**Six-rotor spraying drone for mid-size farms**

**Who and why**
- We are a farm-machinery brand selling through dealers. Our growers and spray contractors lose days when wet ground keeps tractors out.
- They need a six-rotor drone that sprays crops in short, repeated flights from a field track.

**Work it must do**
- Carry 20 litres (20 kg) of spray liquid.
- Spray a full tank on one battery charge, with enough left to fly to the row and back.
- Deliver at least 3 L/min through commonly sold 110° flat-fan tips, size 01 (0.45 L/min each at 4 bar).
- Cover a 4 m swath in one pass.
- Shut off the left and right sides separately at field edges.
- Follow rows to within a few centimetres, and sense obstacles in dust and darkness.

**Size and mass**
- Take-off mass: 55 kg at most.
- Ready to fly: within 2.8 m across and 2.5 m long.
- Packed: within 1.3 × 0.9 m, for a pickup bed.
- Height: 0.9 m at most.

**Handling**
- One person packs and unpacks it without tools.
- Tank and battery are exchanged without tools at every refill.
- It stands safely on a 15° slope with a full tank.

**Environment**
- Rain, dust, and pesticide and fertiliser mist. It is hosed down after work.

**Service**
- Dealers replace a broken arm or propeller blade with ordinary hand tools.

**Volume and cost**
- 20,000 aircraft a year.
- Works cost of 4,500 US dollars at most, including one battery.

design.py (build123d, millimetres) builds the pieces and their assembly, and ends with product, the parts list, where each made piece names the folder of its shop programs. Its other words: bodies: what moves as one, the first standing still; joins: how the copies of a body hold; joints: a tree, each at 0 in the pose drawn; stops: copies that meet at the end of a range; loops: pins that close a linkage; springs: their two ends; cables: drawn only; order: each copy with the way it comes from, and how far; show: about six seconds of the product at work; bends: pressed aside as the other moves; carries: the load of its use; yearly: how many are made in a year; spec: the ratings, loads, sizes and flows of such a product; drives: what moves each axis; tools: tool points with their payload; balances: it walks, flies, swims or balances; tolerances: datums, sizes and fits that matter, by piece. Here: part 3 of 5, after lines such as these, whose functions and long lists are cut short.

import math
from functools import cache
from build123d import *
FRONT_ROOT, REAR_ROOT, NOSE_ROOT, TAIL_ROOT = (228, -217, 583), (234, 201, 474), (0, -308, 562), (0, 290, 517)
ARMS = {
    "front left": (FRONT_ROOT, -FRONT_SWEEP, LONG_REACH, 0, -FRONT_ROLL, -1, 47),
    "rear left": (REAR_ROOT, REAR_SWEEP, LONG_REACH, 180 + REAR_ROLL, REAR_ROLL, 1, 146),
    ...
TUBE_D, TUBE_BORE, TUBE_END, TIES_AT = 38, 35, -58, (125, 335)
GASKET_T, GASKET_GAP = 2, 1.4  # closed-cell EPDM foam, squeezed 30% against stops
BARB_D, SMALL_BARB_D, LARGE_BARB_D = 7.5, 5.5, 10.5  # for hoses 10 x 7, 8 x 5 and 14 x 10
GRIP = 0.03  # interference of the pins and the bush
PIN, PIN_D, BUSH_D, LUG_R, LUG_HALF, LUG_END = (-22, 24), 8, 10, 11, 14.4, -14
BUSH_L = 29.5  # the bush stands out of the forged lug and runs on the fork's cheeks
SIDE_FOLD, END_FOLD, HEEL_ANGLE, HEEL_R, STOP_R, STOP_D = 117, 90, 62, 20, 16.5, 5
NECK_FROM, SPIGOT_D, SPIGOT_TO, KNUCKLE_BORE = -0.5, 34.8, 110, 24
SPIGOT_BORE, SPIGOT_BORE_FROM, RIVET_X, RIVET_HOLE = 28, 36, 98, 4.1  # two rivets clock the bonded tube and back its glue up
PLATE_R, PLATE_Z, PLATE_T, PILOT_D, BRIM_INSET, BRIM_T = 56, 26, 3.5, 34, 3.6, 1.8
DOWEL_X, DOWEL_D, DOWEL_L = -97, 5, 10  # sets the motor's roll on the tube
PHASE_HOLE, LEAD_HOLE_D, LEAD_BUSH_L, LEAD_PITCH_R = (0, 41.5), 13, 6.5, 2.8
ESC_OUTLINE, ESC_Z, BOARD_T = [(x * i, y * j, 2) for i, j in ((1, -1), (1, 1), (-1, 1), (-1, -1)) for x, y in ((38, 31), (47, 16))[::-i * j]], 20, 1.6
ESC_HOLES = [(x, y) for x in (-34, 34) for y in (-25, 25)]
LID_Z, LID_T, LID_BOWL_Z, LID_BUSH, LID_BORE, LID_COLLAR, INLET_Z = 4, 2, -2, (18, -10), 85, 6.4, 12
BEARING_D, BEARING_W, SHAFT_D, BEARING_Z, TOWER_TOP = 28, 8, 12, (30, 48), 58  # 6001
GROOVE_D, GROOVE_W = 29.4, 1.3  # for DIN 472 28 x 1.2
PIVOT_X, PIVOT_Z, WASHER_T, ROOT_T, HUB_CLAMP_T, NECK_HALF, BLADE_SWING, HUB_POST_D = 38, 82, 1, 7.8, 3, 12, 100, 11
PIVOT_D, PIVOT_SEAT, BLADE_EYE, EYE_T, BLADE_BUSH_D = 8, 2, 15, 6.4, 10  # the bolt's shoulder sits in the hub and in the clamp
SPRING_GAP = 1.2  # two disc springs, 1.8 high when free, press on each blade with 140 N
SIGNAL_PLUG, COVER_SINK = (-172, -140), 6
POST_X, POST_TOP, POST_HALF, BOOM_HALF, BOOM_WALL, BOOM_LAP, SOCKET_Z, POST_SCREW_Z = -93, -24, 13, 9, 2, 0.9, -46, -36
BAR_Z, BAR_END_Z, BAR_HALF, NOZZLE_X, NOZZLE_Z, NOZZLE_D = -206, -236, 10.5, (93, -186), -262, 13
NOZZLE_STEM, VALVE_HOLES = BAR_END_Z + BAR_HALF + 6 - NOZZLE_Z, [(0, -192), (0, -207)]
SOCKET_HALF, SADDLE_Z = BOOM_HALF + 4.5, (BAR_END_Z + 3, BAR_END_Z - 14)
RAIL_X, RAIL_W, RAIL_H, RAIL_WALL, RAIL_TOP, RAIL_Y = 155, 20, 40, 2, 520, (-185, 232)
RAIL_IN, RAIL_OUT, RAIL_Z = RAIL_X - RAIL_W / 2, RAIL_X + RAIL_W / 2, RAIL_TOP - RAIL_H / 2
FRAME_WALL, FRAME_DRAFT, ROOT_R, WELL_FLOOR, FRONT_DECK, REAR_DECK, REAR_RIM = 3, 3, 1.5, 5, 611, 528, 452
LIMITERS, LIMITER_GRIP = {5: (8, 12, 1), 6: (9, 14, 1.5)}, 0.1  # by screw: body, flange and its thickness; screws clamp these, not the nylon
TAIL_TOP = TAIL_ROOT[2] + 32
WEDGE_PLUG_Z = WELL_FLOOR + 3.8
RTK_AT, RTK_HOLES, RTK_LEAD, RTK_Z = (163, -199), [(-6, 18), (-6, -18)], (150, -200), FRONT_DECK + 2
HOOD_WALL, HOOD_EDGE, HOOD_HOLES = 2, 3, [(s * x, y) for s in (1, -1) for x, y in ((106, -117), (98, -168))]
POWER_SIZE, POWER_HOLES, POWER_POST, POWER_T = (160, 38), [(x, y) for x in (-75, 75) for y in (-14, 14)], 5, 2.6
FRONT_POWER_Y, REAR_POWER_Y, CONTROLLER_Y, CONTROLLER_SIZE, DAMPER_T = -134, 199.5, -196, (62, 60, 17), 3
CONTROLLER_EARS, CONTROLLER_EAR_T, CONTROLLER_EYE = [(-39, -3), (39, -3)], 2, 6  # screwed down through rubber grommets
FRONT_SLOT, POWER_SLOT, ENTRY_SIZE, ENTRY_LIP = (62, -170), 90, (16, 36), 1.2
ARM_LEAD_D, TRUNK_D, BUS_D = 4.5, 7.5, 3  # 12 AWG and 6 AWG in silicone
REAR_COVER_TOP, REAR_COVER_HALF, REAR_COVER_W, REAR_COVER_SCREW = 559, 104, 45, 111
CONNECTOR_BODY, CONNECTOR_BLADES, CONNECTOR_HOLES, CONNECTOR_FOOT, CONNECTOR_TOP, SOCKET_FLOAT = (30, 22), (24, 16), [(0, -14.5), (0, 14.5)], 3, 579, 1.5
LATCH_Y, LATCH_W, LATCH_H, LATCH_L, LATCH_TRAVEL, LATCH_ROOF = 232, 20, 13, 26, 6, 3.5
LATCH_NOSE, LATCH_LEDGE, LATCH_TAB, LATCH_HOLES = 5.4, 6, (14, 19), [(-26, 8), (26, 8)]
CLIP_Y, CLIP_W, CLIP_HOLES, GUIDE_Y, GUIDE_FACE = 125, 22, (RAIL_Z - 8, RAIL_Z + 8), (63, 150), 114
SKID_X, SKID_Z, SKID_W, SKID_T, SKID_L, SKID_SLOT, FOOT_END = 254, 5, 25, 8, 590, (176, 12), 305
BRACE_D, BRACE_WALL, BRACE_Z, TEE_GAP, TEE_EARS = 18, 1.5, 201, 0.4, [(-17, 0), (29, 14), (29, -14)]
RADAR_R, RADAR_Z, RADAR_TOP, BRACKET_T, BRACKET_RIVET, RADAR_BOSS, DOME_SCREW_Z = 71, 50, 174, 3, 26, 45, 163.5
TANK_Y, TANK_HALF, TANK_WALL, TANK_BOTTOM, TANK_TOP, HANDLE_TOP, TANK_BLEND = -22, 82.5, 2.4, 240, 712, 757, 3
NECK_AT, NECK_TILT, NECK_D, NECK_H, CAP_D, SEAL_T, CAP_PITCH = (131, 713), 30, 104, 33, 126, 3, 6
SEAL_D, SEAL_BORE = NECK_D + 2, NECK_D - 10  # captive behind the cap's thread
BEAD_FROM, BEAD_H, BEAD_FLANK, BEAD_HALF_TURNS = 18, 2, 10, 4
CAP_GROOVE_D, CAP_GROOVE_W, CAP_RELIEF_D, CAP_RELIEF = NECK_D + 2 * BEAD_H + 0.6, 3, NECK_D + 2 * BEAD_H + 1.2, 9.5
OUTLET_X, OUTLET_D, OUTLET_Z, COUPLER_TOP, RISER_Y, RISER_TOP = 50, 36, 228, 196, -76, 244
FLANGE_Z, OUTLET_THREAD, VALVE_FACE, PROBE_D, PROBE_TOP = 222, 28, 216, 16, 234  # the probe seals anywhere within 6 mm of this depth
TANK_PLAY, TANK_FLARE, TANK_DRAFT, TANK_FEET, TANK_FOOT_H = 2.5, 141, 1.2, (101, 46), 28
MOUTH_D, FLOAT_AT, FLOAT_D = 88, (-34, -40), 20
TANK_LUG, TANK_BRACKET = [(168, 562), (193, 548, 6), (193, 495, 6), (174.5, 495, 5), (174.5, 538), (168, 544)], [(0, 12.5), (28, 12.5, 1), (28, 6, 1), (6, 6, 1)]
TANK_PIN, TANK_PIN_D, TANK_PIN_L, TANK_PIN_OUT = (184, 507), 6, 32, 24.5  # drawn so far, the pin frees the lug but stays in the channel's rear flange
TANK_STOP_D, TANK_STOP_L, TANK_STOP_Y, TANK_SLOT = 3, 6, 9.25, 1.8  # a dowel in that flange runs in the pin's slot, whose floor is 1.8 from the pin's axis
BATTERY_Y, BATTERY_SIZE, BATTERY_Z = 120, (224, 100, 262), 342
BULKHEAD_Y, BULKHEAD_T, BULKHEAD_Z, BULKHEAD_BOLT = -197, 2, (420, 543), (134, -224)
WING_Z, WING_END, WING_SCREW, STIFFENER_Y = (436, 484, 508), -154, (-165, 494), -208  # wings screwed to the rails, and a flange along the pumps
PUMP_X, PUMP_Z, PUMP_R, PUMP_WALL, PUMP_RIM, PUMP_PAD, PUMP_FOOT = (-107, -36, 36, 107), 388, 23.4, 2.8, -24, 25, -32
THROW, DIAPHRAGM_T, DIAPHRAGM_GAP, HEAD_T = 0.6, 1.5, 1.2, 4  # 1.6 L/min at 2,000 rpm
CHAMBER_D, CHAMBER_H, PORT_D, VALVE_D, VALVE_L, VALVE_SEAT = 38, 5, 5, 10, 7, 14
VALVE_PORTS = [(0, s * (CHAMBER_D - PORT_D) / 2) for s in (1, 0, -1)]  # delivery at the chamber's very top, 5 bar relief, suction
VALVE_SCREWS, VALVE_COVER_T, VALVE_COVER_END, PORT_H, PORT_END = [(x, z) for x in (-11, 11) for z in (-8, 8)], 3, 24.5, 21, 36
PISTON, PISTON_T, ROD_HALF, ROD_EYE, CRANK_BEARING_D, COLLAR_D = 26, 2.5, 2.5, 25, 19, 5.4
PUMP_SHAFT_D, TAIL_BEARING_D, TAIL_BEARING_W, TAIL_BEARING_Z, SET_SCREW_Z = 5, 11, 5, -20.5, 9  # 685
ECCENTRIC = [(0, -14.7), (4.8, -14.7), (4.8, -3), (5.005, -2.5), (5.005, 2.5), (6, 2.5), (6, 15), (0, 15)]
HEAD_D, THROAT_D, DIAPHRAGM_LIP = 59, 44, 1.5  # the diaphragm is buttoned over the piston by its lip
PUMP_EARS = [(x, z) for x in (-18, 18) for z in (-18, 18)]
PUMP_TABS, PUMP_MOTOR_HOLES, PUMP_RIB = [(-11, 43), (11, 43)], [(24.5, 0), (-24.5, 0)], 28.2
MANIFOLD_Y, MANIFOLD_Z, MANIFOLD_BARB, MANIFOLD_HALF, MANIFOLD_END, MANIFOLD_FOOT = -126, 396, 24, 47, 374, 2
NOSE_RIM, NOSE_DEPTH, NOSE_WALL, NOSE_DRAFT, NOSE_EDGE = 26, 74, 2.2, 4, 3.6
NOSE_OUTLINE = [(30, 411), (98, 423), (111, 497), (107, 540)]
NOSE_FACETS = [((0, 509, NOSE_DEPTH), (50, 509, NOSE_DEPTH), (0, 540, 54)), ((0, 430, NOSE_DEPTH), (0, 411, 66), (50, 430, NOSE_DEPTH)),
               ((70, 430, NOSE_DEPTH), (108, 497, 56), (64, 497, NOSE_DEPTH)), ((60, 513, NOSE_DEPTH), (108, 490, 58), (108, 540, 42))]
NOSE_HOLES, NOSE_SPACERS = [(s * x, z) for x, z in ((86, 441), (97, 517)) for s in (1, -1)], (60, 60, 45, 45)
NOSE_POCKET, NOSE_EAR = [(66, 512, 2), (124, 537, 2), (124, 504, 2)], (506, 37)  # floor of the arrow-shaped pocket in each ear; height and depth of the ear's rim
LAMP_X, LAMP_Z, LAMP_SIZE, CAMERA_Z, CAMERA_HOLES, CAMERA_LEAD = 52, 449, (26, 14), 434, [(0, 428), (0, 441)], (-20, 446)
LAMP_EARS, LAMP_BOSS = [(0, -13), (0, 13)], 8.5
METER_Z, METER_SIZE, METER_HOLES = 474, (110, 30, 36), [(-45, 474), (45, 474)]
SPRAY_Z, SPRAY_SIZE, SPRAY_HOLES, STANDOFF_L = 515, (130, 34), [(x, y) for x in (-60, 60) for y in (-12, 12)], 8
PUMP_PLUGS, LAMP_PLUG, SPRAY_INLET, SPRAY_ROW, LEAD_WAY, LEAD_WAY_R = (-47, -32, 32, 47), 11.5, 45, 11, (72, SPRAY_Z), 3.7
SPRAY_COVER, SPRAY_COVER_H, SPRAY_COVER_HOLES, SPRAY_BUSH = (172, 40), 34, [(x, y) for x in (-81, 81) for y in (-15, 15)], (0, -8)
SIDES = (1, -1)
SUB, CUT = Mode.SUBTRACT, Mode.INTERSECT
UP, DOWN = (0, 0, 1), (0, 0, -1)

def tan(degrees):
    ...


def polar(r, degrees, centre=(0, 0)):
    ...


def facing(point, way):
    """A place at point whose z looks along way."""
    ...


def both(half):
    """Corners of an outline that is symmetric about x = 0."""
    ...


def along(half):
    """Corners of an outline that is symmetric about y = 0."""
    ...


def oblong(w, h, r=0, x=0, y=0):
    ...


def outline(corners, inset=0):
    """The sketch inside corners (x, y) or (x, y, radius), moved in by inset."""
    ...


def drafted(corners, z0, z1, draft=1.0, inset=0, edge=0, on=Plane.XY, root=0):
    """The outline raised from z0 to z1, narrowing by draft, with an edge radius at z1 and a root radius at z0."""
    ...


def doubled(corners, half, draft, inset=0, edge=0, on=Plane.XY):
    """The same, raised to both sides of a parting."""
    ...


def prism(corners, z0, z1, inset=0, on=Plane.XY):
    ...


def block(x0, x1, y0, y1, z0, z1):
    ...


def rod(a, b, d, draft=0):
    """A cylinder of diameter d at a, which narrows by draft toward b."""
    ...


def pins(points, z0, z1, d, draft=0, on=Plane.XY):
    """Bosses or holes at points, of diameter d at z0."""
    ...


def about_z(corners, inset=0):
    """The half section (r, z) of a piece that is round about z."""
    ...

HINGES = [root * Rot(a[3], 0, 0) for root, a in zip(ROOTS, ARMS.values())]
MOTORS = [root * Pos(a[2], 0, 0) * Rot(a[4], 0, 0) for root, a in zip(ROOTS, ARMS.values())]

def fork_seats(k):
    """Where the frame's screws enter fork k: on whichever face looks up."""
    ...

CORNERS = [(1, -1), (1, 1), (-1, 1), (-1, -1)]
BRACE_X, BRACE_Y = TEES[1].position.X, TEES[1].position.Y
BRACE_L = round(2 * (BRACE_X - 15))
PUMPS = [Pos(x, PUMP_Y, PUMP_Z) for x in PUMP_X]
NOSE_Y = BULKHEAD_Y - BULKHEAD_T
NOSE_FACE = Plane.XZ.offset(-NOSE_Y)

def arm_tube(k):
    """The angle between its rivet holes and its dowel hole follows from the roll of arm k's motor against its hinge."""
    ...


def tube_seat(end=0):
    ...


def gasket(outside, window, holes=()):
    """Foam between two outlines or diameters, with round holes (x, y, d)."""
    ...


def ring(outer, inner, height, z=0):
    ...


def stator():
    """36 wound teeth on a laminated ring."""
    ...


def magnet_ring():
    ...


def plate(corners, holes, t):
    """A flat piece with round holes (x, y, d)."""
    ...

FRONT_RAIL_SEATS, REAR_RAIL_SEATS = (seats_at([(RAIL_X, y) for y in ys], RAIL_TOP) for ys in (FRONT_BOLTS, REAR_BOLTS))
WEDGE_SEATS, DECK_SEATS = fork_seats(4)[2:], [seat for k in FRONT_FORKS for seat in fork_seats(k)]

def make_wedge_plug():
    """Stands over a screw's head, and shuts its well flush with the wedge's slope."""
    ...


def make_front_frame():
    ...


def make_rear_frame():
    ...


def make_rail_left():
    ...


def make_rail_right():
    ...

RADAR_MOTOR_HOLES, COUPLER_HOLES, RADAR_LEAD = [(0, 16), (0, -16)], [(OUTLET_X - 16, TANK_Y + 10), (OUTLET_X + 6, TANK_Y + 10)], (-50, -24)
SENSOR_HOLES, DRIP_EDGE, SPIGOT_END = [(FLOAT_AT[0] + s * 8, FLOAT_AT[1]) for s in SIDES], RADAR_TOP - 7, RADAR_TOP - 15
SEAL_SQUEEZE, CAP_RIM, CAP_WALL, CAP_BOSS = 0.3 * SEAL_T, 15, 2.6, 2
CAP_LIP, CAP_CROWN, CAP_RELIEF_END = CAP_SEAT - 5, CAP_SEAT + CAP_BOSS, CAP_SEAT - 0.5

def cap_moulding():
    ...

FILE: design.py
@cache
def make_tank_cap():
    """A full thread, whose relief holds the seal."""
    inner, outer = NECK_D / 2 - 0.5, CAP_GROOVE_D / 2
    section = about_z([(inner, 0), (outer, 0), (outer, CAP_GROOVE_W), (inner, CAP_GROOVE_W)])
    turn = Solid.sweep(section, Wire(Edge.make_helix(CAP_PITCH, CAP_PITCH, inner)), is_frenet=True)
    with BuildPart() as part:
        add(cap_moulding())
        add(pins([(0, 0)], CAP_RELIEF_END - CAP_RELIEF, CAP_RELIEF_END, CAP_RELIEF_D), mode=SUB)
        for k in (-1, 0, 1):
            add(Pos(0, 0, BEAD_FROM + k * CAP_PITCH) * turn, mode=SUB)
    return part.part


@cache
def make_cap_seal():
    return ring(SEAL_D, SEAL_BORE, SEAL_T)


# Nose
@cache
def nose_body(wall=0):
    with BuildPart() as part:
        add(drafted(both(NOSE_OUTLINE), NOSE_RIM - bool(wall), NOSE_DEPTH - wall, NOSE_DRAFT, wall - 0.07 * bool(wall), on=NOSE_FACE))
        for facet in NOSE_FACETS:
            for s in SIDES:
                a, b, c = (NOSE_FACE.from_local_coords((s * x, z, depth)) for x, z, depth in facet)
                split(bisect_by=Plane(a, z_dir=(b - a).cross(c - a) * s).offset(-wall), keep=Keep.BOTTOM)
        fillet(part.edges() - part.faces().sort_by(Axis.Y)[-1].edges(), NOSE_EDGE - wall)
        floor = NOSE_SPACERS[2] + NOSE_WALL - wall
        add([drafted([(s * x, z, r) for x, z, r in NOSE_POCKET], floor, NOSE_DEPTH + 1, -10, -0.84 * wall, on=NOSE_FACE, root=1.1 + wall) for s in SIDES], mode=SUB)
    return part.part


LAMP_WINDOW = [(-LAMP_SIZE[0] / 2, -LAMP_SIZE[1] / 2), (LAMP_SIZE[0] / 2 - 2, -3), (LAMP_SIZE[0] / 2, LAMP_SIZE[1] / 2), (-LAMP_SIZE[0] / 2, 3)]


LAMP_SCREWS = [(s * LAMP_X + x, LAMP_Z + z) for s in SIDES for x, z in LAMP_EARS]


def nose_wells():
    return [well for p, seat in zip(NOSE_HOLES, NOSE_SPACERS) for well in pins([p], seat + 3, seat - 1, 3.4, 1, NOSE_FACE)] + pins(NOSE_HOLES[:2], NOSE_SPACERS[0] + NOSE_WALL, NOSE_DEPTH, 6.2, -1, NOSE_FACE)


@cache
def make_nose_cover():
    with BuildPart() as part:
        add(nose_body())
        add(nose_body(NOSE_WALL), mode=SUB)
        add([boss & nose_body(NOSE_WALL / 2) for boss in pins(NOSE_HOLES[:2], NOSE_SPACERS[0], NOSE_DEPTH, 9.6, -1, NOSE_FACE)])
        ear_z, ear_y = NOSE_EAR[0], NOSE_Y - NOSE_EAR[1]
        add(prism([(NOSE_Y - NOSE_RIM + 1, ear_z - 5), (ear_y, ear_z, 3), (ear_y, 560), (NOSE_Y, 560)], -130, 130, on=Plane.YZ), mode=SUB)
        inner = NOSE_DEPTH - NOSE_WALL
        add([boss & nose_body(NOSE_WALL / 2) for boss in pins(LAMP_SCREWS, inner - LAMP_BOSS, NOSE_DEPTH, 6, -1, NOSE_FACE)])
        windows = [[(s * x, z, 1.5) for x, z in corners] for s in SIDES for corners in ([(3, 497.5), (46, 497.5), (53, 504.5), (3, 504.5)], [(LAMP_X + u, LAMP_Z + v) for u, v in LAMP_WINDOW])]
        add([drafted(w, NOSE_DEPTH - 4, NOSE_DEPTH + 1, 1, on=NOSE_FACE) for w in windows], mode=SUB)
        notches = both([(25, 400), (25, CAMERA_Z + 18, 6)]), both([(50, 524, 8), (72, 550)])  # for the camera and for the nose arm's knuckle
        add([drafted(notch, NOSE_RIM - 1, NOSE_DEPTH + 1, 1, on=NOSE_FACE) for notch in notches], mode=SUB)
        add(nose_wells() + pins(LAMP_SCREWS, inner - LAMP_BOSS - 1, inner, 2.45, 0.5, NOSE_FACE), mode=SUB)
    return part.part


BULKHEAD_BEND, BULKHEAD_LIP = 2, -234
BULKHEAD_HALF, SPRAY_COVER_SCREWS = RAIL_IN - BULKHEAD_T - BULKHEAD_BEND, [(x, SPRAY_Z + z) for x, z in SPRAY_COVER_HOLES]
WING = [(BULKHEAD_Y + BULKHEAD_BEND, WING_Z[0]), (BULKHEAD_Y + 10, WING_Z[0], 4), (WING_END, WING_Z[1], 8), (WING_END, WING_Z[2], 8), (BULKHEAD_Y + BULKHEAD_BEND, WING_Z[2])]
BULKHEAD_HOLES = ([(x + a, PUMP_Z + z, 3.4) for x in PUMP_X for a, z in PUMP_TABS] + [(*p, 4.2) for p in NOSE_HOLES] + [(*p, 3.4) for p in CAMERA_HOLES + METER_HOLES + SPRAY_COVER_SCREWS]
                  + [(x, SPRAY_Z + z, 4.2) for x, z in SPRAY_HOLES] + [(s * LEAD_WAY[0], LEAD_WAY[1], 16) for s in SIDES] + [(*CAMERA_LEAD, 8)])


@cache
def make_bulkhead():
    with BuildPart() as part:
        top, t, r = BULKHEAD_Z[1], BULKHEAD_T, BULKHEAD_BEND
        bottom = BULKHEAD_Z[0] - r - t
        section = [(STIFFENER_Y, bottom), (BULKHEAD_Y, bottom, r + t), (BULKHEAD_Y, top, r + t), (BULKHEAD_LIP, top), (BULKHEAD_LIP, top - t), (NOSE_Y, top - t, r), (NOSE_Y, bottom + t, r), (STIFFENER_Y, bottom + t)]
        extrude(Plane.YZ * outline(section), amount=BULKHEAD_HALF, both=True)
        for s in SIDES:
            fold = [(s * x, *rest) for x, *rest in ((BULKHEAD_HALF - 1, NOSE_Y), (RAIL_IN, NOSE_Y, r + t), (RAIL_IN, BULKHEAD_Y + r + 1), (RAIL_IN - t, BULKHEAD_Y + r + 1), (RAIL_IN - t, BULKHEAD_Y, r), (BULKHEAD_HALF - 1, BULKHEAD_Y))]
            add([prism(fold, WING_Z[0], WING_Z[2]), prism(WING, s * (RAIL_IN - t), s * RAIL_IN, on=Plane.YZ)])
        add([rod((x, BULKHEAD_Y + 1, z), (x, NOSE_Y - 1, z), d) for x, z, d in BULKHEAD_HOLES] + pins([(s * BULKHEAD_BOLT[0], BULKHEAD_BOLT[1]) for s in SIDES], top - 3, top + 1, 6.4), mode=SUB)
        add(pins([WING_SCREW], -RAIL_OUT, RAIL_OUT, 6.4, on=Plane.YZ), mode=SUB)
    return part.part


@cache
def spray_cover_body(wall=0):
    """z runs forward from the bulkhead's face."""
    return drafted(oblong(*SPRAY_COVER, 5), GASKET_GAP - bool(wall), SPRAY_COVER_H - wall, 1, wall - 0.02 * bool(wall), edge=3.5 - wall)


def spray_cover_wells():
    roof = SPRAY_COVER_H - HOOD_WALL
    return pins(SPRAY_COVER_HOLES, 12, SPRAY_COVER_H + 1, 4, -0.6) + pins([SPRAY_BUSH], roof, roof + LEAD_BUSH_L + 1, LEAD_HOLE_D - 0.4, -0.6)


@cache
def make_spray_cover():
    with BuildPart() as part:
        roof = SPRAY_COVER_H - HOOD_WALL
        add(spray_cover_body())
        add(spray_cover_body(HOOD_WALL), mode=SUB)
        add([boss & spray_cover_body(HOOD_WALL / 2) for boss in pins(SPRAY_COVER_HOLES, GASKET_GAP, SPRAY_COVER_H, 7.4, -0.6)])
        add(pins(SPRAY_COVER_HOLES, 0, GASKET_GAP, COLLAR_D) + pins([SPRAY_BUSH], roof + 1, roof + LEAD_BUSH_L, LEAD_HOLE_D + 4, 1))
        add(pins(SPRAY_COVER_HOLES, -1, 10, 2.5, 0.5) + spray_cover_wells(), mode=SUB)
    return part.part


SPRAY_GASKET = (oblong(SPRAY_COVER[0] + 3, SPRAY_COVER[1] + 3, 5), both(along([(75, -16.5, 1), (75, -9.8, 1), (82.5, -9.8, 1)])), [(*p, COLLAR_D + 0.2) for p in SPRAY_COVER_HOLES])


@cache
def make_spray_gasket():
    return gasket(*SPRAY_GASKET)


# Pump: z along the motor, the head toward -y
PUMP_FRONT = Plane.XZ.offset(-PUMP_RIM)
HEAD_BACK = Plane.XZ.offset(DIAPHRAGM_GAP - PUMP_RIM)


def pump_barrel(wall=0):
    """The upright drum under the motor, with its tapered foot."""
    r, foot = PUMP_R - wall, PUMP_FOOT + wall
    section = [(0, foot), (12 - wall / 3, foot + 1, 6 - wall), (r - 0.15 * wall, foot + 8 - wall / 2, 5 - wall), (r, PUMP_PAD), (0, PUMP_PAD)]
    return Solid.revolve(about_z(section), 360, Axis.Z)


def pump_throat():
    return pins([(0, 0)], 0, PUMP_RIM + 7.9, CHAMBER_D, 1, PUMP_FRONT)[0]


def pump_motor_holes():
    """Pilot holes of the motor's screws, and the seat of the tail bearing with a weep hole under it."""
    seat = pins([(0, 0)], TAIL_BEARING_Z, 0, TAIL_BEARING_D - 0.06, -0.2) + pins([(0, 0)], TAIL_BEARING_Z, PUMP_FOOT + PUMP_WALL, 9, 1) + pins([(0, 0)], TAIL_BEARING_Z, PUMP_FOOT - 1, 2.8, 1)
    return pins(PUMP_MOTOR_HOLES, PUMP_PAD, 16.5, 2.45, 0.5) + seat


@cache
def make_pump_housing():
    with BuildPart() as part:
        add([pump_barrel(), *pins([(0, 0)], 0, PUMP_RIM, THROAT_D, -1, PUMP_FRONT), *pins(PUMP_EARS, 0, PUMP_RIM, 7.2, -1, PUMP_FRONT), *pins(PUMP_MOTOR_HOLES, PUMP_PAD, 14, 7)])
        add([doubled([(s * x, z) for x, z in ((PUMP_R - 2, -22), (PUMP_R + 1.5, -21), (PUMP_RIB, 3), (PUMP_RIB, PUMP_PAD), (PUMP_R - 2, PUMP_PAD))], 1, 1, on=Plane.XZ) for s in SIDES])  # ribs under the screw bosses
        seat = rod((0, 0, TAIL_BEARING_Z + TAIL_BEARING_W), (0, 0, PUMP_FOOT), TAIL_BEARING_D + 4.4, -1.5)
        add([pump_barrel(PUMP_WALL) - seat, pump_throat(), *pins(PUMP_EARS, 1, -10, 2.5, 0.5, PUMP_FRONT), *pump_motor_holes()], mode=SUB)
    return part.part


def pump_chamber():
    r = CHAMBER_D / 2
    return HEAD_BACK * Solid.revolve(about_z([(0, -1), (r + 0.5, -1), (r + 0.2, CHAMBER_H, 1.5), (0, CHAMBER_H)]), 360, Axis.Z)


@cache
def make_pump_head():
    with BuildPart() as part:
        seat, r, (tab_x, tab_z) = VALVE_SEAT - VALVE_L, HEAD_D / 2, PUMP_TABS[1]
        dome = about_z([(0, 0), (r, 0), (r - 0.1, HEAD_T, 1), (THROAT_D / 2, HEAD_T), (THROAT_D / 2 - 0.2, CHAMBER_H + 3, 3.5), (0, CHAMBER_H + 3)])
        add([HEAD_BACK * Solid.revolve(dome, 360, Axis.Z), drafted(both([(tab_x + 7, 20), (tab_x + 5, tab_z + 6, 5)]), 0, HEAD_T, 1, on=HEAD_BACK)])
        add(drafted(oblong(16, 2 * VALVE_COVER_END, 7), 1, VALVE_SEAT, 1, on=HEAD_BACK))
        add(pins(VALVE_SCREWS, seat, VALVE_SEAT, 7.2, 1, HEAD_BACK) + pins(PUMP_TABS, 1, -6, 6.6, 1, HEAD_BACK))
        add(pins(PUMP_EARS, 0, -DIAPHRAGM_GAP, COLLAR_D, on=HEAD_BACK))  # stops that set the squeeze of the diaphragm
        add([pump_chamber(), *pins(VALVE_PORTS, seat, VALVE_SEAT + 1, VALVE_D, on=HEAD_BACK), *pins(VALVE_PORTS, CHAMBER_H - 1.5, seat, PORT_D, on=HEAD_BACK)], mode=SUB)
        add(pins(PUMP_EARS, HEAD_T, -2, 3.4, 0.5, HEAD_BACK) + pins(PUMP_TABS, HEAD_T, -7, 2.45, 0.5, HEAD_BACK) + pins(VALVE_SCREWS, VALVE_SEAT, seat + 0.5, 2.45, 0.5, HEAD_BACK), mode=SUB)
        add([drafted(oblong(10, 2.4, 1, y=s * VALVE_PORTS[0][1] / 2), VALVE_SEAT, seat + 1, 1, on=HEAD_BACK) for s in SIDES], mode=SUB)
    return part.part


VALVE_FLANGE, VALVE_COVER_Z = both(along([(8, -VALVE_COVER_END, 3), (15.5, -10, 20)])), VALVE_SEAT + DIAPHRAGM_GAP
VALVE_GASKET_HOLES = [(*p, PORT_D + 1.5) for p in VALVE_PORTS] + [(*p, COLLAR_D + 0.2) for p in VALVE_SCREWS]


def valve_cover_way(side):
    """The upper bore serves the delivery valve; the lower one feeds the suction valve and takes the relief valve's return."""
    end = VALVE_PORTS[0 if side > 0 else 1][1] - side * PORT_D / 2
    return rod((0, side * PORT_END, PORT_H), (0, end, PORT_H), PORT_D + 0.3, 0.5)


def valve_cover_ports():
    return pins(VALVE_PORTS, VALVE_COVER_Z - 1, PORT_H, PORT_D - 0.4, 1)


@cache
def make_valve_cover():
    """Clamps the three valves in the head. z runs forward from the head's back."""
    with BuildPart() as part:
        z = VALVE_COVER_Z
        add([drafted(VALVE_FLANGE, z, z + VALVE_COVER_T, 1), prism(both([(5.4, z), (5.1, PORT_H + 5, 4.9)]), -VALVE_COVER_END, VALVE_COVER_END, on=Plane.XZ)])
        add([rod((0, s * VALVE_COVER_END, PORT_H), (0, s * PORT_END, PORT_H), BARB_D + 0.1, 0.5) for s in SIDES] + pins(VALVE_SCREWS, VALVE_SEAT, z, COLLAR_D))
        add([*map(valve_cover_way, SIDES), *valve_cover_ports(), *pins(VALVE_SCREWS, z + 4, VALVE_SEAT - 1, 3.4, 0.5)], mode=SUB)
        add(drafted(oblong(5.6, 7, 1, y=VALVE_PORTS[0][1] / 2), PORT_H + 6, z + VALVE_COVER_T, 1), mode=SUB)
    return part.part


@cache
def make_valve_gasket():
    return plate(VALVE_FLANGE, VALVE_GASKET_HOLES, DIAPHRAGM_T)


def piston_pocket():
    """The piston's room in the diaphragm, as (r, z); z runs forward from the housing's rim."""
    r = PISTON / 2
    return [(r - DIAPHRAGM_LIP, -PISTON_T - DIAPHRAGM_T), (r - DIAPHRAGM_LIP, -PISTON_T), (r, -PISTON_T), (r, 0), (0, 0)]


@cache
def make_diaphragm():
    """A rim that the head squeezes by a fifth, one convolution, and a cap over the piston."""
    t, cap, bore, rim = DIAPHRAGM_T, PISTON / 2 + DIAPHRAGM_T, CHAMBER_D / 2, THROAT_D / 2
    crest, under = (cap + bore) / 2, (DIAPHRAGM_GAP - t) / 2
    with BuildPart() as part:
        revolve(about_z([(0, t), (cap - 1, t), (crest, t + 1.6, 2.5), (bore + 0.3, under + t), (rim, under + t), (rim, under), (bore - 0.3, under), (crest, 1.1, 1), (cap, under), (cap, -PISTON_T - t), *piston_pocket()]))
    return part.part


@cache
def rod_casting():
    """Connecting rod and piston in one, about its eye; the diaphragm takes up its 1.4 degrees of sway."""
    with BuildPart() as part:
        back, r = PUMP_RIM + PISTON_T, ROD_EYE / 2
        disc = about_z([(0, 0), (PISTON / 2, 0, 0.8), (PISTON / 2, 0.1 - PISTON_T), (3, -PISTON_T - 0.4, 2), (2.5, PUMP_RIM + r - 1.5), (0, PUMP_RIM + r - 1.5)])
        add([PUMP_FRONT * Solid.revolve(disc, 360, Axis.Z), doubled(both([(10, back - 1), (7, -15, 4), (9, -7)]), 1.5, 3)])
        revolve(about_z([(0, -ROD_HALF), (r - 0.1, -ROD_HALF), (r, 0), (r - 0.1, ROD_HALF), (0, ROD_HALF)]))
        add(pins([(0, 0)], 4, -4, CRANK_BEARING_D - 0.6, 2), mode=SUB)
    return part.part


@cache
def make_pump_rod():
    with BuildPart() as part:
        add(rod_casting())
        Hole((CRANK_BEARING_D + 0.03) / 2)
    return part.part


@cache
def make_eccentric():
    with BuildPart() as part:
        revolve(about_z(ECCENTRIC))
        add([*pins([(-THROW, 0)], -20, 20, PUMP_SHAFT_D), rod((0, 0, SET_SCREW_Z), (7, 0, SET_SCREW_Z), 3)], mode=SUB)
    return part.part


# Circuit boards
POWER_OUTLINE, SPRAY_OUTLINE = oblong(*POWER_SIZE, 3), oblong(*SPRAY_SIZE, 3)
POLE_PINS, PIN_HOLE = [[(x, 0), *(polar(4.4, a, (x, 0)) for a in range(0, 360, 60))] for x in (-7.5, 7.5)], 2.4  # the connector's plus, then its minus


@cache
def make_speed_controller():
    return plate(ESC_OUTLINE, [(*p, 3.2) for p in ESC_HOLES], BOARD_T)


@cache
def make_power_board():
    return plate(POWER_OUTLINE, [(*p, 3.2) for p in POWER_HOLES + CONNECTOR_HOLES] + [(*p, PIN_HOLE) for pole in POLE_PINS for p in pole], POWER_T)


@cache
def make_spray_board():
    return plate(SPRAY_OUTLINE, [(*p, 3.2) for p in SPRAY_HOLES], BOARD_T)


THERMAL_PAD, THERMAL_T, DAMPER = oblong(50, 24, 3, 4, 8), 3, oblong(CONTROLLER_SIZE[0] - 6, CONTROLLER_SIZE[1] - 6, 5)


@cache
def make_thermal_pad():
    return plate(THERMAL_PAD, [], THERMAL_T)


@cache
def make_damper():
    return plate(DAMPER, [(0, 0, 30)], DAMPER_T)


# Bought parts
def turned(section, *holes):
    with BuildPart() as part:
        revolve(about_z(section))
        if holes:
            add(list(holes), mode=SUB)
    return part.part


def joined(solids, holes=()):
    with BuildPart() as part:
        add(solids)
        if holes:
            add(list(holes), mode=SUB)
    return part.part


def hexagon(across_flats, z0, z1):
    return prism([polar(across_flats / math.sqrt(3), a) for a in range(0, 360, 60)], z0, z1)


KEYS = {3: 2.5, 4: 3, 5: 4, 6: 5}
SCREW_HEADS = {
    "ISO4762": lambda d: [(0.75 * d + 0.5, 0), (0.75 * d + 0.5, 0.9 * d), (0.65 * d + 0.5, d), (0, d)],
    "ISO7380": lambda d: [(0.95 * d, 0), (0.95 * d, 0.1 * d), (0.75 * d, 0.4 * d), (0.4 * d, 0.55 * d), (0, 0.55 * d)],
    "TAPPING": lambda d: [(0.95 * d, 0), (0.95 * d, 0.48 * d), (0.62 * d, 0.83 * d), (0, 0.83 * d)],
}


@cache
def screw(name):
    """A standard screw by its name; its head bears on z = 0."""
    kind, size = name.split()
    d, length = map(float, size.lstrip("M").split("x"))
    tip = [(0, -length), (0.1 * d, -length), (d / 2, 0.8 * d - length)] if kind == "TAPPING" else [(0, -length), (0.38 * d, -length), (d / 2, 0.12 * d - length)]
    head = [(d / 2, -0.62 * d), (1.12 * d, 0), (0, 0)] if kind == "ISO10642" else [(d / 2, 0), *SCREW_HEADS[kind](d)]
    top = head[-1][1]
    drive = [prism(oblong(d, 0.22 * d), top - 0.4 * d, top), prism(oblong(0.22 * d, d), top - 0.4 * d, top)] if kind == "TAPPING" else [hexagon(KEYS[d] * (1 if kind == "ISO4762" else 0.8), top - 0.4 * d, top)]
    return turned(tip + head, *drive)


def blind_rivet(grip):
    """As set, with the stump of its mandrel."""
    return turned([(0, 1.7), (2.7, 1.4), (4.2, 0.6), (4.2, 0), (2, 0), (2, -grip), (2.9, -grip - 0.7), (2.9, -grip - 1.6), (2.1, -grip - 4), (1.8, -grip - 5.6), (0, -grip - 5.6)])


def clinch_nut(d):
    body, shank, h = {3: (6.3, 4.2, 1.5), 5: (8.7, 6.4, 2)}[d]
    return turned([(d / 2, -0.9), (shank / 2, -0.9), (shank / 2, 0), (body / 2, 0), (body / 2, h), (d / 2, h)])


def grommet(hole, bore, t, lip):
    r, b = hole / 2, bore / 2
    return turned([(b, -1.5), (r + lip, -1.5, 1), (r + lip, 0), (r, 0), (r, t), (r + 2, t), (r + 2, t + 1.5, 1), (b, t + 1.5)])


def dowel(d, length):
    return turned([(0, 0), (0.4 * d, 0), (d / 2, 0.1 * d), (d / 2, length - 0.1 * d), (0.4 * d, length), (0, length)])


def spring_pin(length):
    return joined([ring(4, 2.4, length, -length / 2)], [block(0, 3, -0.2, 0.2, -length, length)])


def pivot_bolt():
    r = PIVOT_D / 2 - 0.015
    return turned([(0, -11), (2.4, -11), (3, -10.4), (3, -2.6), (2.3, -2.6), (2.3, 0), (r, 0), (r, 16), (6.5, 16), (6.5, 20.9), (5.9, 21.5), (0, 21.5)], hexagon(4, 18.2, 22))


def limiter(screw):
    """Its foot stands on z = 0, and its flange on the floor of the well."""
    (d, flange, t), bore = LIMITERS[screw], 1.1 * screw
    r = d / 2 - 0.01
    return turned([(bore / 2, 0), (r - 0.3, 0), (r, 0.6), (r, WELL_FLOOR), (flange / 2, WELL_FLOOR), (flange / 2, WELL_FLOOR + t), (bore / 2, WELL_FLOOR + t)])


def knuckle_bush():
    """Rounds the mouth of the knuckle for the leads."""
    r = KNUCKLE_BORE / 2 - 0.05
    return turned([(r - 2, 11), (r - 2, 0, 1.5), (r, 0), (r, 11)])


def disc_springs():
    """A pair, back to back, as fitted."""
    h, t = SPRING_GAP, 0.4
    return turned([(8, 0), (8, t), (4.3, h / 2), (8, h - t), (8, h), (7.8, h), (4.1, h / 2 + t), (4.1, h / 2 - t), (7.8, 0)])


def circlip():
    return joined([ring(15.7, 11.5, 1)], [block(0, 9, -0.8, 0.8, -1, 2)])


def bore_circlip():
    r = GROOVE_D / 2
    return joined([ring(GROOVE_D, GROOVE_D - 5.4, 1.2), block(r - 4.8, r - 2, -6, 6, 0, 1.2)], [block(0, r, -2.7, 2.7, -1, 2)])


def lead_ways(r=LEAD_PITCH_R):
    """Where the three leads of a sealing bush pass."""
    return [polar(r, a) for a in (210, 90, 330)]


def lead_grommet():
    r = LEAD_HOLE_D / 2 + 0.3
    return turned([(0, -1.2), (8, -1.2, 0.8), (8, 0), (r, 0), (r, LEAD_BUSH_L - 0.7), (r - 0.7, LEAD_BUSH_L), (0, LEAD_BUSH_L)], *pins(lead_ways(), -2, 8, 3))


def bulkhead_grommet():
    return joined([grommet(16, 4, BULKHEAD_T, 1.2), *pins([(0, 0)], -1.5, BULKHEAD_T + 1.5, 5)], pins(lead_ways(LEAD_WAY_R), -2, 5, 4))


def cable_tie():
    r, hose = TUBE_D / 2, TUBE_D / 2 + 5.2
    with BuildPart() as part:
        for grow, mode in ((1.2, Mode.ADD), (0, SUB)):
            slant = math.degrees(math.asin((r - 5.2) / hose))
            with BuildSketch(Plane.YZ):
                Circle(r + grow)
                with Locations((0, -hose)):
                    Circle(5.2 + grow)
                add(outline(both([polar(5.2 + grow, -slant, (0, -hose)), polar(r + grow, -slant)])))
            extrude(amount=2.4, both=True, mode=mode)
        add(block(-3.5, 3.5, r + 0.6, r + 5, -3, 3))
    return part.part


def rail_plug():
    inside = oblong(RAIL_W - 2 * RAIL_WALL, RAIL_H - 2 * RAIL_WALL, 1)
    ribs = [prism(inside, z, z + 0.9, -0.04) for z in (-11.3, -8.5, -5.7, -2.9)]  # drawn as the tube bends them
    return joined([prism(oblong(RAIL_W, RAIL_H - 0.4, 2.5), 0, 5), prism(inside, -13, 0, 1.2), *ribs], [prism(inside, -14, 0, 2.8)])


def rod_antenna():
    return turned([(0, -100), (4, -100, 3), (5, -8), (6.5, -6), (6.5, 0), (4, 0), (4, 8), (0, 8)])


def rtk_antenna():
    return turned([(0, 0), (23, 0), (22.5, 26, 3), (17, 28), (10, 88, 4), (0, 88)], *pins(RTK_HOLES, 2, 60, 6.4), *pins(RTK_HOLES, -1, 3, 3.3))


def nozzle_body():
    """Stem through the boom, with a hose elbow above and the cap's thread below; two flats between the boom's walls keep it from turning."""
    top, r = NOZZLE_STEM, NOZZLE_D / 2 + 0.02
    stem = turned([(0, -18), (10, -18), (10, -7), (15, -7), (15, -3), (8, 0), (r, 0), (r, top), (8, top), (8, top + 13, 4), (0, top + 13)])
    flats = prism(oblong(9, 2 * (BOOM_HALF - BOOM_WALL) - 0.1), 6, SADDLE_Z[1] - 1.1 - NOZZLE_Z)
    return joined([stem, flats, rod((0, 0, top + 7), (20, 0, top + 7), SMALL_BARB_D)], [rod((0, 0, -19), (0, 0, top + 8), 5), rod((0, 0, top + 7), (21, 0, top + 7), 3.5)])


def nozzle_cap():
    with BuildPart() as part:
        revolve(about_z([(0.4, -31), (4, -31, 2), (5, -26), (13, -26, 5), (14, -7), (10, -7), (10, -18), (2, -18), (0.4, -29)]))
        with PolarLocations(14, 6):
            add(prism(oblong(6, 4, 1.5), -22, -7))
    return part.part


VALVE_Y, VALVE_PORT_Z = BOOM_HALF + 13, -187


def bleed_valve():
    """Solenoid valve with an inlet on top and a tee to the two nozzles."""
    y, z = VALVE_Y, VALVE_PORT_Z
    body = [prism(oblong(24, 26, 5, y=y), -213, -186), rod((0, y, -234), (0, y, -210), 25), rod((0, y, -190), (0, y, -170), BARB_D), rod((-24, y, z - 5), (24, y, z - 5), SMALL_BARB_D)]
    return joined(body, [rod((0, y, z - 5), (0, y, -160), 5), rod((-25, y, z - 5), (25, y, z - 5), 3.5), *pins(VALVE_HOLES, -BOOM_HALF, -BOOM_HALF - 9, 3, on=Plane.XZ)])


CONNECTOR_Z, CONNECTOR_SHOULDER = REAR_DECK + POWER_POST + POWER_T, REAR_COVER_TOP - HOOD_WALL - GASKET_GAP


def battery():
    with BuildPart() as part:
        (w, d, h), y, z = BATTERY_SIZE, BATTERY_Y, BATTERY_Z
        head, back = REAR_COVER_TOP + 4, LATCH_Y - LATCH_NOSE - 0.6
        add([prism(oblong(w - 4, d - 4, 8, y=y), z, z + h), prism(oblong(w, d, 10, y=y), z, z + 22), prism(oblong(w, d, 10, y=y), RAIL_TOP, z + h)])
        add([prism(oblong(w, 3, y=y + v), z + 10, RAIL_TOP + 1) for v in range(-36, 37, 12)] + [prism(oblong(3, d, x=u, y=y), z + 10, RAIL_TOP + 1) for u in range(-96, 97, 16)])
        add([prism(oblong(w + 20, 20, 2, y=y), z + 60, RAIL_TOP + 1), prism(oblong(2 * RAIL_X + 8, 36, 5, y=y), RAIL_TOP, RAIL_TOP + 12), prism(both([(75, y - 4, 10), (75, back, 10)]), head, z + h)])
        add([prism(oblong(24, 24, 6, s * (w / 2 - 10), y + v * (d / 2 - 10)), z - 3, z + 30) for s in SIDES for v in SIDES])  # corner bumpers
        ledge = TAIL_TOP + LATCH_LEDGE
        add(prism([(back - 3, head + 1), (back - 3, ledge - 5), (back + 2, ledge - 5), (back + 5, ledge - 2), (back + 5, ledge), (back, ledge), (back, head + 1)], -15, 15, on=Plane.YZ))  # keeper
        add(prism([(-70, z + h - 1), (-58, z + h + 36, 10), (58, z + h + 36, 10), (70, z + h - 1), (54, z + h - 1), (46, z + h + 23, 5), (-46, z + h + 23, 5), (-54, z + h - 1)], -y - 12, 12 - y, on=Plane.XZ))
        add(pins([(0, y + 66)], z + h - 1, z + h + 1.5, 16))
        pocket = oblong(*(size + 2 * SOCKET_FLOAT for size in CONNECTOR_BLADES), 3, y=REAR_POWER_Y)  # its socket floats in this
        add([prism(pocket, head - 1, CONNECTOR_TOP + 1), drafted(pocket, head + 2, head - 1, -45)], mode=SUB)
        add(pins([(pole[0][0], REAR_POWER_Y) for pole in POLE_PINS], CONNECTOR_TOP + 2, CONNECTOR_TOP + 0.02, 6))  # the socket's two contacts
    return part.part


def battery_connector():
    """Stands on the rear power board, in which its pins are soldered."""
    top, shoulder, blades = CONNECTOR_TOP - CONNECTOR_Z, CONNECTOR_SHOULDER - CONNECTOR_Z, oblong(*CONNECTOR_BLADES, 2)
    body = [prism(oblong(CONNECTOR_BODY[0], 36, 5), 0, CONNECTOR_FOOT), prism(oblong(*CONNECTOR_BODY, 3), 0, shoulder), prism(blades, 0, top - 4), drafted(blades, top - 4, top, 20)]
    return joined(body + pins(POLE_PINS[0] + POLE_PINS[1], 0, -POWER_T - 1, PIN_HOLE - 0.2), pins(CONNECTOR_HOLES, -1, CONNECTOR_FOOT + 1, 3.3))


EAR_Z = POWER_POST - DAMPER_T + 1.5


def flight_controller():
    w, d, h = CONTROLLER_SIZE
    ears = prism(oblong(2 * CONTROLLER_EARS[1][0] + 12, 13, 6, y=CONTROLLER_EARS[1][1]), EAR_Z, EAR_Z + CONTROLLER_EAR_T)
    return joined([drafted(oblong(w, d, 6), 0, h - 3, 3), ears, *(block(x - 0.8, x + 0.8, -d / 2 + 6, d / 2 - 6, h - 4, h) for x in range(-20, 21, 5))], pins(CONTROLLER_EARS, 0, h, CONTROLLER_EYE))


def vent_valve():
    """Umbrella that lets air in and keeps the liquid in."""
    return turned([(0, -1.2), (3, -1.2), (7.5, -0.5), (7.5, 0), (1.5, 0), (1.5, CAP_WALL), (2.1, CAP_WALL), (1, CAP_WALL + 2), (0, CAP_WALL + 2)])

def outlet_flange():
    r = OUTLET_THREAD / 2
    return turned([(r, FLANGE_Z), (21, FLANGE_Z), (21, OUTLET_Z + 6), (OUTLET_D / 2, OUTLET_Z + 6), (OUTLET_D / 2, OUTLET_Z), (r, OUTLET_Z)])


def outlet_valve():
    """Screws up into the flange, with its filter standing in the tank; the coupler's probe lifts its poppet."""
    r, bore, seat, top = OUTLET_THREAD / 2, PROBE_D / 2 + 0.1, FLANGE_Z - DIAPHRAGM_GAP, TANK_BOTTOM + 34
    body = [(bore + 4, VALVE_FACE), (22, VALVE_FACE), (22, seat), (r, seat), (r, OUTLET_Z + 1), (12, OUTLET_Z + 3), (12, top), (0, top), (0, top - 2), (bore, top - 2), (bore, VALVE_FACE + 4)]
    return turned(body, prism(oblong(30, 8), TANK_BOTTOM + 2, top - 4))


def tank_pin():
    """Shown with its ball pressed in. The end of its slot meets the dowel when it is drawn."""
    r, stop = TANK_PIN_D / 2 - 0.02, TANK_STOP_Y - TANK_BRACKET[0][1]
    slot = block(TANK_SLOT, TANK_PIN_D, -1.7, 1.7, stop - TANK_STOP_D / 2 - TANK_PIN_OUT, stop + 2)
    return turned([(0, -TANK_PIN_L), (r - 0.8, -TANK_PIN_L), (r, 0.8 - TANK_PIN_L), (r, 0), (7, 0), (7, 3), (5, 5), (5, 9), (8, 11), (8, 14), (0, 14)], slot)


def filling_sieve():
    r = MOUTH_D / 2 - 0.3
    return turned([(0, -55), (r - 8, -55, 6), (r, 0), (r + 2.6, 0), (r + 2.6, 1), (r - 1, 1), (r - 9, -54, 5), (0, -54)], *(prism(oblong(6, 44, x=x), -56, -50) for x in (-18, -6, 6, 18)))


def level_float():
    """A float in a cage, whose magnet sinks into the closed tube below when the tank runs dry."""
    z, r = TANK_BOTTOM, FLOAT_D / 2 - 0.1
    return turned([(0, VALVE_FACE), (5, VALVE_FACE, 2), (5, z - 9), (15, z - 6, 2), (15, z), (r, z), (r, z + 45, 3), (0, z + 45)])


def level_sensor():
    x, y = FLOAT_AT
    return joined([prism(oblong(26, 12, 4, x, y), RADAR_TOP, RADAR_TOP + 6), *pins([FLOAT_AT], RADAR_TOP, VALVE_FACE - 8, 9)], pins(SENSOR_HOLES, RADAR_TOP, RADAR_TOP + 4.5, 3))


def coupler():
    """The probe that enters the tank's valve, and an elbow that rises into the tank's channel."""
    x, y, z = OUTLET_X, TANK_Y, COUPLER_TOP + 6
    body = [prism(oblong(48, 30, 4, x, y), RADAR_TOP, RADAR_TOP + 7), *pins([(x, y)], RADAR_TOP, z + 8, 21), rod((x, y, z), (x, y, PROBE_TOP - 3), PROBE_D), rod((x, y, PROBE_TOP - 3), (x, y, PROBE_TOP), PROBE_D, 30)]
    elbow = [rod((x, y, z), (0, RISER_Y, z), 12), *pins([(0, RISER_Y)], z - 8, RISER_TOP - 14, 15), *pins([(0, RISER_Y)], z, RISER_TOP, LARGE_BARB_D)]
    ways = [*pins([(x, y)], z - 5, PROBE_TOP + 1, 10), rod((x, y, z), (0, RISER_Y, z), 7.5), *pins([(0, RISER_Y)], z - 5, RISER_TOP + 1, 8)]
    return joined(body + elbow, ways + pins(COUPLER_HOLES, RADAR_TOP, RADAR_TOP + 4.5, 3))


def manifold():
    """Hangs behind the pumps on its bracket, and shares the tank's one hose out among them."""
    y, z, foot = MANIFOLD_Y, MANIFOLD_Z, BULKHEAD_Y + MANIFOLD_FOOT
    bracket = [(BULKHEAD_Y, CAMERA_Z + 13), (BULKHEAD_Y, 420), (y - 2, 420), (y - 2, z), (y + 2, z), (y + 2, 424, 4), (foot, 424), (foot, CAMERA_Z + 13)]
    barbs, ends = [(s * MANIFOLD_BARB, y) for s in SIDES], [(s * MANIFOLD_HALF, y, z) for s in SIDES]
    body = [rod((-32, y, z), (32, y, z), 14), rod(*ends, BARB_D), prism(bracket, -5, 5, on=Plane.YZ), *pins(barbs, z, MANIFOLD_END, BARB_D), *pins([(0, y)], z, MANIFOLD_END, LARGE_BARB_D)]
    ways = [rod((-29, y, z), (29, y, z), 9), rod(*ends, PORT_D), *pins(barbs, z, MANIFOLD_END, PORT_D), *pins([(0, y)], z, MANIFOLD_END, 8)]
    return joined(body, ways + pins(CAMERA_HOLES, -BULKHEAD_Y, -foot, 3.4, on=Plane.XZ))


RADAR_DECK = RADAR_TOP - 2.6


def radar_stator():
    return turned([(0, RADAR_DECK), (24, RADAR_DECK), (24, RADAR_DECK - 8), (20, RADAR_DECK - 8), (20, RADAR_DECK - 22), (0, RADAR_DECK - 22)], *pins(RADAR_MOTOR_HOLES, RADAR_DECK, RADAR_DECK - 7, 3))


def radar_rotor():
    return turned([(20.1, RADAR_DECK - 8.1), (26, RADAR_DECK - 8.1), (26, RADAR_DECK - 30), (0, RADAR_DECK - 30), (0, RADAR_DECK - 22.1), (20.1, RADAR_DECK - 22.1)], *pins(RADAR_MOTOR_HOLES, RADAR_DECK - 30, RADAR_DECK - 24, 3))


def radar_antenna():
    top = RADAR_DECK - 30
    return joined([prism(oblong(44, 44, 8), top - 3, top), prism(oblong(104, 14, 3), top - 72, top - 2)], pins(RADAR_MOTOR_HOLES, top - 4, top + 1, 3.4))


def pump_stator():
    z = PUMP_PAD
    flange = [*pins([(0, 0)], z, z + 2, 2 * PUMP_R), *pins(PUMP_MOTOR_HOLES, z, z + 2, 7), *pins([(0, 0)], z - 3, z, 2 * (PUMP_R - PUMP_WALL) - 0.15)]
    return joined([*flange, rod((0, 0, z), (0, 0, z + 38), 33)], pins([(0, 0)], z - 4, z + 39, 5.1) + pins(PUMP_MOTOR_HOLES, z - 1, z + 3, 3.3))


def pump_rotor():
    z = PUMP_PAD
    r, end = PUMP_SHAFT_D / 2 - 0.01, TAIL_BEARING_Z + 0.5
    return turned([(0, end), (r - 0.3, end), (r, end + 0.3), (r, z + 38.1), (17, z + 38.1), (17, z + 6), (20, z + 6), (20, z + 44, 5), (0, z + 44)])


METER_Y, METER_PORTS = NOSE_Y - METER_SIZE[1] / 2, (METER_Z - 9, METER_Z + 2, METER_Z + 13)


def flow_meter():
    w, d, h = METER_SIZE
    barbs = [rod((-w / 2 - 10, METER_Y, z), (w / 2 + 10, METER_Y, z), BARB_D) for z in METER_PORTS] + pins([(s * PUMP_X[2], METER_Y) for s in SIDES], METER_Z - h / 2 - 10, METER_Z, BARB_D)
    return joined([prism(oblong(w, h, 4, y=METER_Z), 0, d, on=NOSE_FACE), *barbs], pins(METER_HOLES, 0, 8, 3, on=NOSE_FACE))


def camera():
    body = [prism(oblong(18, 26, 3, y=CAMERA_Z), 0, 40, on=NOSE_FACE), prism(oblong(46, 32, 6, y=CAMERA_Z), 34, NOSE_DEPTH - 2, on=NOSE_FACE), *pins([(0, CAMERA_Z)], 40, NOSE_DEPTH + 2, 20, on=NOSE_FACE)]
    return joined(body, pins(CAMERA_HOLES, 0, 8, 3, on=NOSE_FACE) + pins([(0, CAMERA_Z)], NOSE_DEPTH, NOSE_DEPTH + 3, 13, on=NOSE_FACE))


def spotlight():
    w, h = LAMP_SIZE
    ears = prism(oblong(8, 2 * LAMP_EARS[1][1] + 8, 3), -LAMP_BOSS - 2, -LAMP_BOSS)
    return joined([prism(oblong(w - 5, 5, 2), -1, NOSE_WALL - 0.5), prism(oblong(w + 2, h + 4, 3), -16, -0.2), ears], pins(LAMP_EARS, 0, -16, 3.3))


def spacer(length):
    """Stands on z = 0, with its stud below."""
    return joined([hexagon(5.5, 0, length), *pins([(0, 0)], 0, -6, 3)], pins([(0, 0)], length, length - 8, 3))


def well_plug():
    """Lies flush in the mouth of a rail bolt's well."""
    r = (LIMITERS[6][1] + 0.9) / 2 + (FRONT_DECK - RAIL_TOP - WELL_FLOOR) * tan(0.8)
    return turned([(0, 0), (r, 0), (r, -3), (r - 1.2, -3), (r - 1.2, -1.2), (0, -1.2)])


def each(places, *offsets):
    return [place * offset for place in places for offset in offsets]


def heads(points, z, way=UP):
    return [facing((*p, z), way) for p in points]


def upright(points, y, way):
    return [facing((x, y, z), (0, way, 0)) for x, z in points]


FLIP = Rot(180, 0, 0)
TUBES = [motor * Pos(-a[2], 0, 0) for motor, a in zip(MOTORS, ARMS.values())]
WITH_ANTENNA = (0, 3)
BEARINGS = each(MOTORS, *(Pos(0, 0, z) for z in BEARING_Z))
FORK_SEATS, ON_LIMITER = [seat for k in range(6) for seat in fork_seats(k)], {screw: Pos(0, 0, WELL_FLOOR + size[2]) for screw, size in LIMITERS.items()}
RAIL_SEATS = FRONT_RAIL_SEATS + REAR_RAIL_SEATS
CLIPS = [Pos(s * RAIL_OUT, CLIP_Y, FRONT_ROOT[2]) for s in SIDES]
GUIDES = [Plane((s * RAIL_IN, CLIP_Y, RAIL_Z), x_dir=(0, 1, 0), z_dir=(-s, 0, 0)).location for s in SIDES]
CLIP_SCREWS = [facing((s * (RAIL_OUT + 4.45), CLIP_Y, z), (s, 0, 0)) for s in SIDES for z in CLIP_HOLES]
BRACES = [Plane((-BRACE_L / 2, s * BRACE_Y, BRACE_Z), x_dir=UP, z_dir=(1, 0, 0)).location for s in (-1, 1)]
FEET = [Plane((i * SKID_X, j * (FOOT_END - 50), 0), x_dir=(-j, 0, 0), z_dir=(0, j, 0)).location for i, j in CORNERS]
POWER_BOARDS = [Pos(0, FRONT_POWER_Y, FRONT_DECK + POWER_POST), Pos(0, REAR_POWER_Y, REAR_DECK + POWER_POST)]
SPRAY_BOARD = Plane((0, BULKHEAD_Y - STANDOFF_L, SPRAY_Z), x_dir=(1, 0, 0), z_dir=(0, -1, 0)).location
HEADS = each(PUMPS, HEAD_BACK.location)
CHECK_VALVES = each(HEADS, *(Pos(*p, VALVE_SEAT - VALVE_L) for p in VALVE_PORTS))
FOOT_PLACES = [Pos(s * TANK_FEET[0], TANK_Y, TANK_BOTTOM) * Rot(t * TANK_DRAFT, 0, 0) * Pos(0, t * TANK_FEET[1], 0) for s in SIDES for t in SIDES]
TANK_BRACKETS = [Pos(s * RAIL_OUT, TANK_Y, RAIL_Z) * Rot(0, 0, 90 - 90 * s) for s in SIDES]
TANK_PINS = [Plane((s * TANK_PIN[0], TANK_Y + TANK_BRACKET[0][1], TANK_PIN[1]), x_dir=(s, 0, 0), z_dir=(0, 1, 0)).location for s in SIDES]
TANK_STOPS = [facing((s * (TANK_PIN[0] + TANK_SLOT + 0.2), TANK_Y + TANK_STOP_Y, TANK_PIN[1]), (s, 0, 0)) for s in SIDES]
CRANKS = each(PUMPS, Pos(THROW, 0, 0))
RODS = each(CRANKS, Rot(0, 0, math.degrees(math.asin(THROW / PUMP_RIM))))
ENTRIES = [board * Pos(s * POWER_SLOT, 0, -POWER_POST) * Rot(0, 0, 90 - 90 * s) for s in SIDES for board in POWER_BOARDS]
LATCH, SPRAY_LID = Pos(0, LATCH_Y, TAIL_TOP), NOSE_FACE.location * Pos(0, SPRAY_Z)
PHASE_BUSH, LID_BUSH_AT = Pos(*PHASE_HOLE, PLATE_Z - PLATE_T), Pos(*LID_BUSH, LID_BOWL_Z + LID_T) * FLIP
SPRAY_BUSH_AT = SPRAY_LID * Pos(*SPRAY_BUSH, SPRAY_COVER_H - HOOD_WALL)
LEAD_GROMMETS = [NOSE_FACE.location * Pos(s * LEAD_WAY[0], LEAD_WAY[1]) * Rot(0, 180, 0) for s in SIDES]
TUBE_RIVETS = each(HINGES, *(facing((RIVET_X, s * TUBE_D / 2, 0), (0, s, 0)) for s in SIDES))
SQUEEZED = Pos(0, 0, (GASKET_GAP - GASKET_T) / 2)
ACROSS = Rot(0, 90, 0)
EAR_PLACES = [Pos(x, CONTROLLER_Y + y, FRONT_DECK + DAMPER_T + EAR_Z) for x, y in CONTROLLER_EARS]
SPACER_PLACES = upright(NOSE_HOLES, NOSE_Y, -1)

if __name__ == "__main__":
    long_tube, short_tube, motor_stator, magnets, tie = arm_tube(1), arm_tube(4), stator(), magnet_ring(), cable_tie()
    tube_rivet, mouth_bush, mount_pin, small_limiter, large_limiter = blind_rivet((TUBE_D - SPIGOT_BORE) / 2 + 0.2), knuckle_bush(), dowel(DOWEL_D, DOWEL_L), limiter(5), limiter(6)
    blade_bush, entry_plug, three_way = ring(BLADE_BUSH_D - 0.02, PIVOT_D + 0.05, ROOT_T - 0.3, 0.15 - ROOT_T / 2), turned([(0, -5), (ARM_LEAD_D / 2, -4.5), (ARM_LEAD_D / 2, 0), (3, 0), (3, 1), (0, 1)]), bulkhead_grommet()
    hinge_pin, stop_pin, bush, clip, bolt = dowel(PIN_D, 40), dowel(STOP_D, 40), ring(BUSH_D + GRIP, PIN_D + 0.06, BUSH_L, -BUSH_L / 2), circlip(), pivot_bolt()
    inner_ring, outer_ring, washer = ring(17.1, SHAFT_D, BEARING_W), ring(BEARING_D, 17.3, BEARING_W), ring(16, 8.4, WASHER_T)
    crank_inner, crank_outer = ring(12.9, 10, 2 * ROD_HALF), ring(CRANK_BEARING_D, 13.1, 2 * ROD_HALF)
    bore_clip, lead_bush, springs, tail_bearing = bore_circlip(), lead_grommet(), disc_springs(), ring(TAIL_BEARING_D, PUMP_SHAFT_D, TAIL_BEARING_W)
    lamp, plug = prism(oblong(10, 26), -2.6, -1), block(*SIGNAL_PLUG, -6, 6, 17, 26) - tube_seat().moved(Pos(-60, 0, 0))
    antenna, rtk, blank = rod_antenna(), rtk_antenna(), turned([(0, -1.2), (5.5, -1.2, 1), (5.5, 0), (4.2, 0), (4.2, 4), (0, 4)])
    thin_nut, rivet, clinch3, clinch5 = joined([hexagon(13, 0, 4)], pins([(0, 0)], -1, 5, 8)), blind_rivet(BRACKET_T + BRACE_WALL), clinch_nut(3), clinch_nut(5)
    long_pin, standoff, deck_plug, ear_grommet = spring_pin(30), ring(4.2, 3, STANDOFF_L), well_plug(), grommet(CONTROLLER_EYE, 3.2, CONTROLLER_EAR_T, 2)
    long_spacer, short_spacer = spacer(NOSE_SPACERS[0]), spacer(NOSE_SPACERS[2])
    bumper, set_screw = turned([(0, 0), (4, 0), (4, 1), (2.6, 3.2, 2), (0, 3.2)]), turned([(0, -4), (1.15, -4), (1.5, -3.64), (1.5, 0), (0, 0)], hexagon(1.5, -1.56, 0))
    nozzle, cap, valve, check, light, pump_motor, pump_bell = nozzle_body(), nozzle_cap(), bleed_valve(), ring(VALVE_D - 0.04, PORT_D, VALVE_L), spotlight(), pump_stator(), pump_rotor()
    assembly = Compound(children=[
        Location() * make_front_frame(),  # Front frame-1
        Location() * make_rear_frame(),  # Rear frame-1
        Pos(RAIL_X, 0, RAIL_Z) * make_rail_left(),  # Rail left-1
        Pos(-RAIL_X, 0, RAIL_Z) * make_rail_right(),  # Rail right-1
        *[at * large_limiter for at in RAIL_SEATS],  # Rail limiter
        *[at * ON_LIMITER[6] * screw("ISO4762 M6x20") for at in RAIL_SEATS],  # Rail bolt
        *[at * Pos(0, 0, FRONT_DECK - RAIL_TOP) * deck_plug for at in FRONT_RAIL_SEATS],  # Deck plug
        *[Pos(at.position) * Pos(0, 0, WEDGE_PLUG_Z) * make_wedge_plug() for at in WEDGE_SEATS],  # Wedge plug
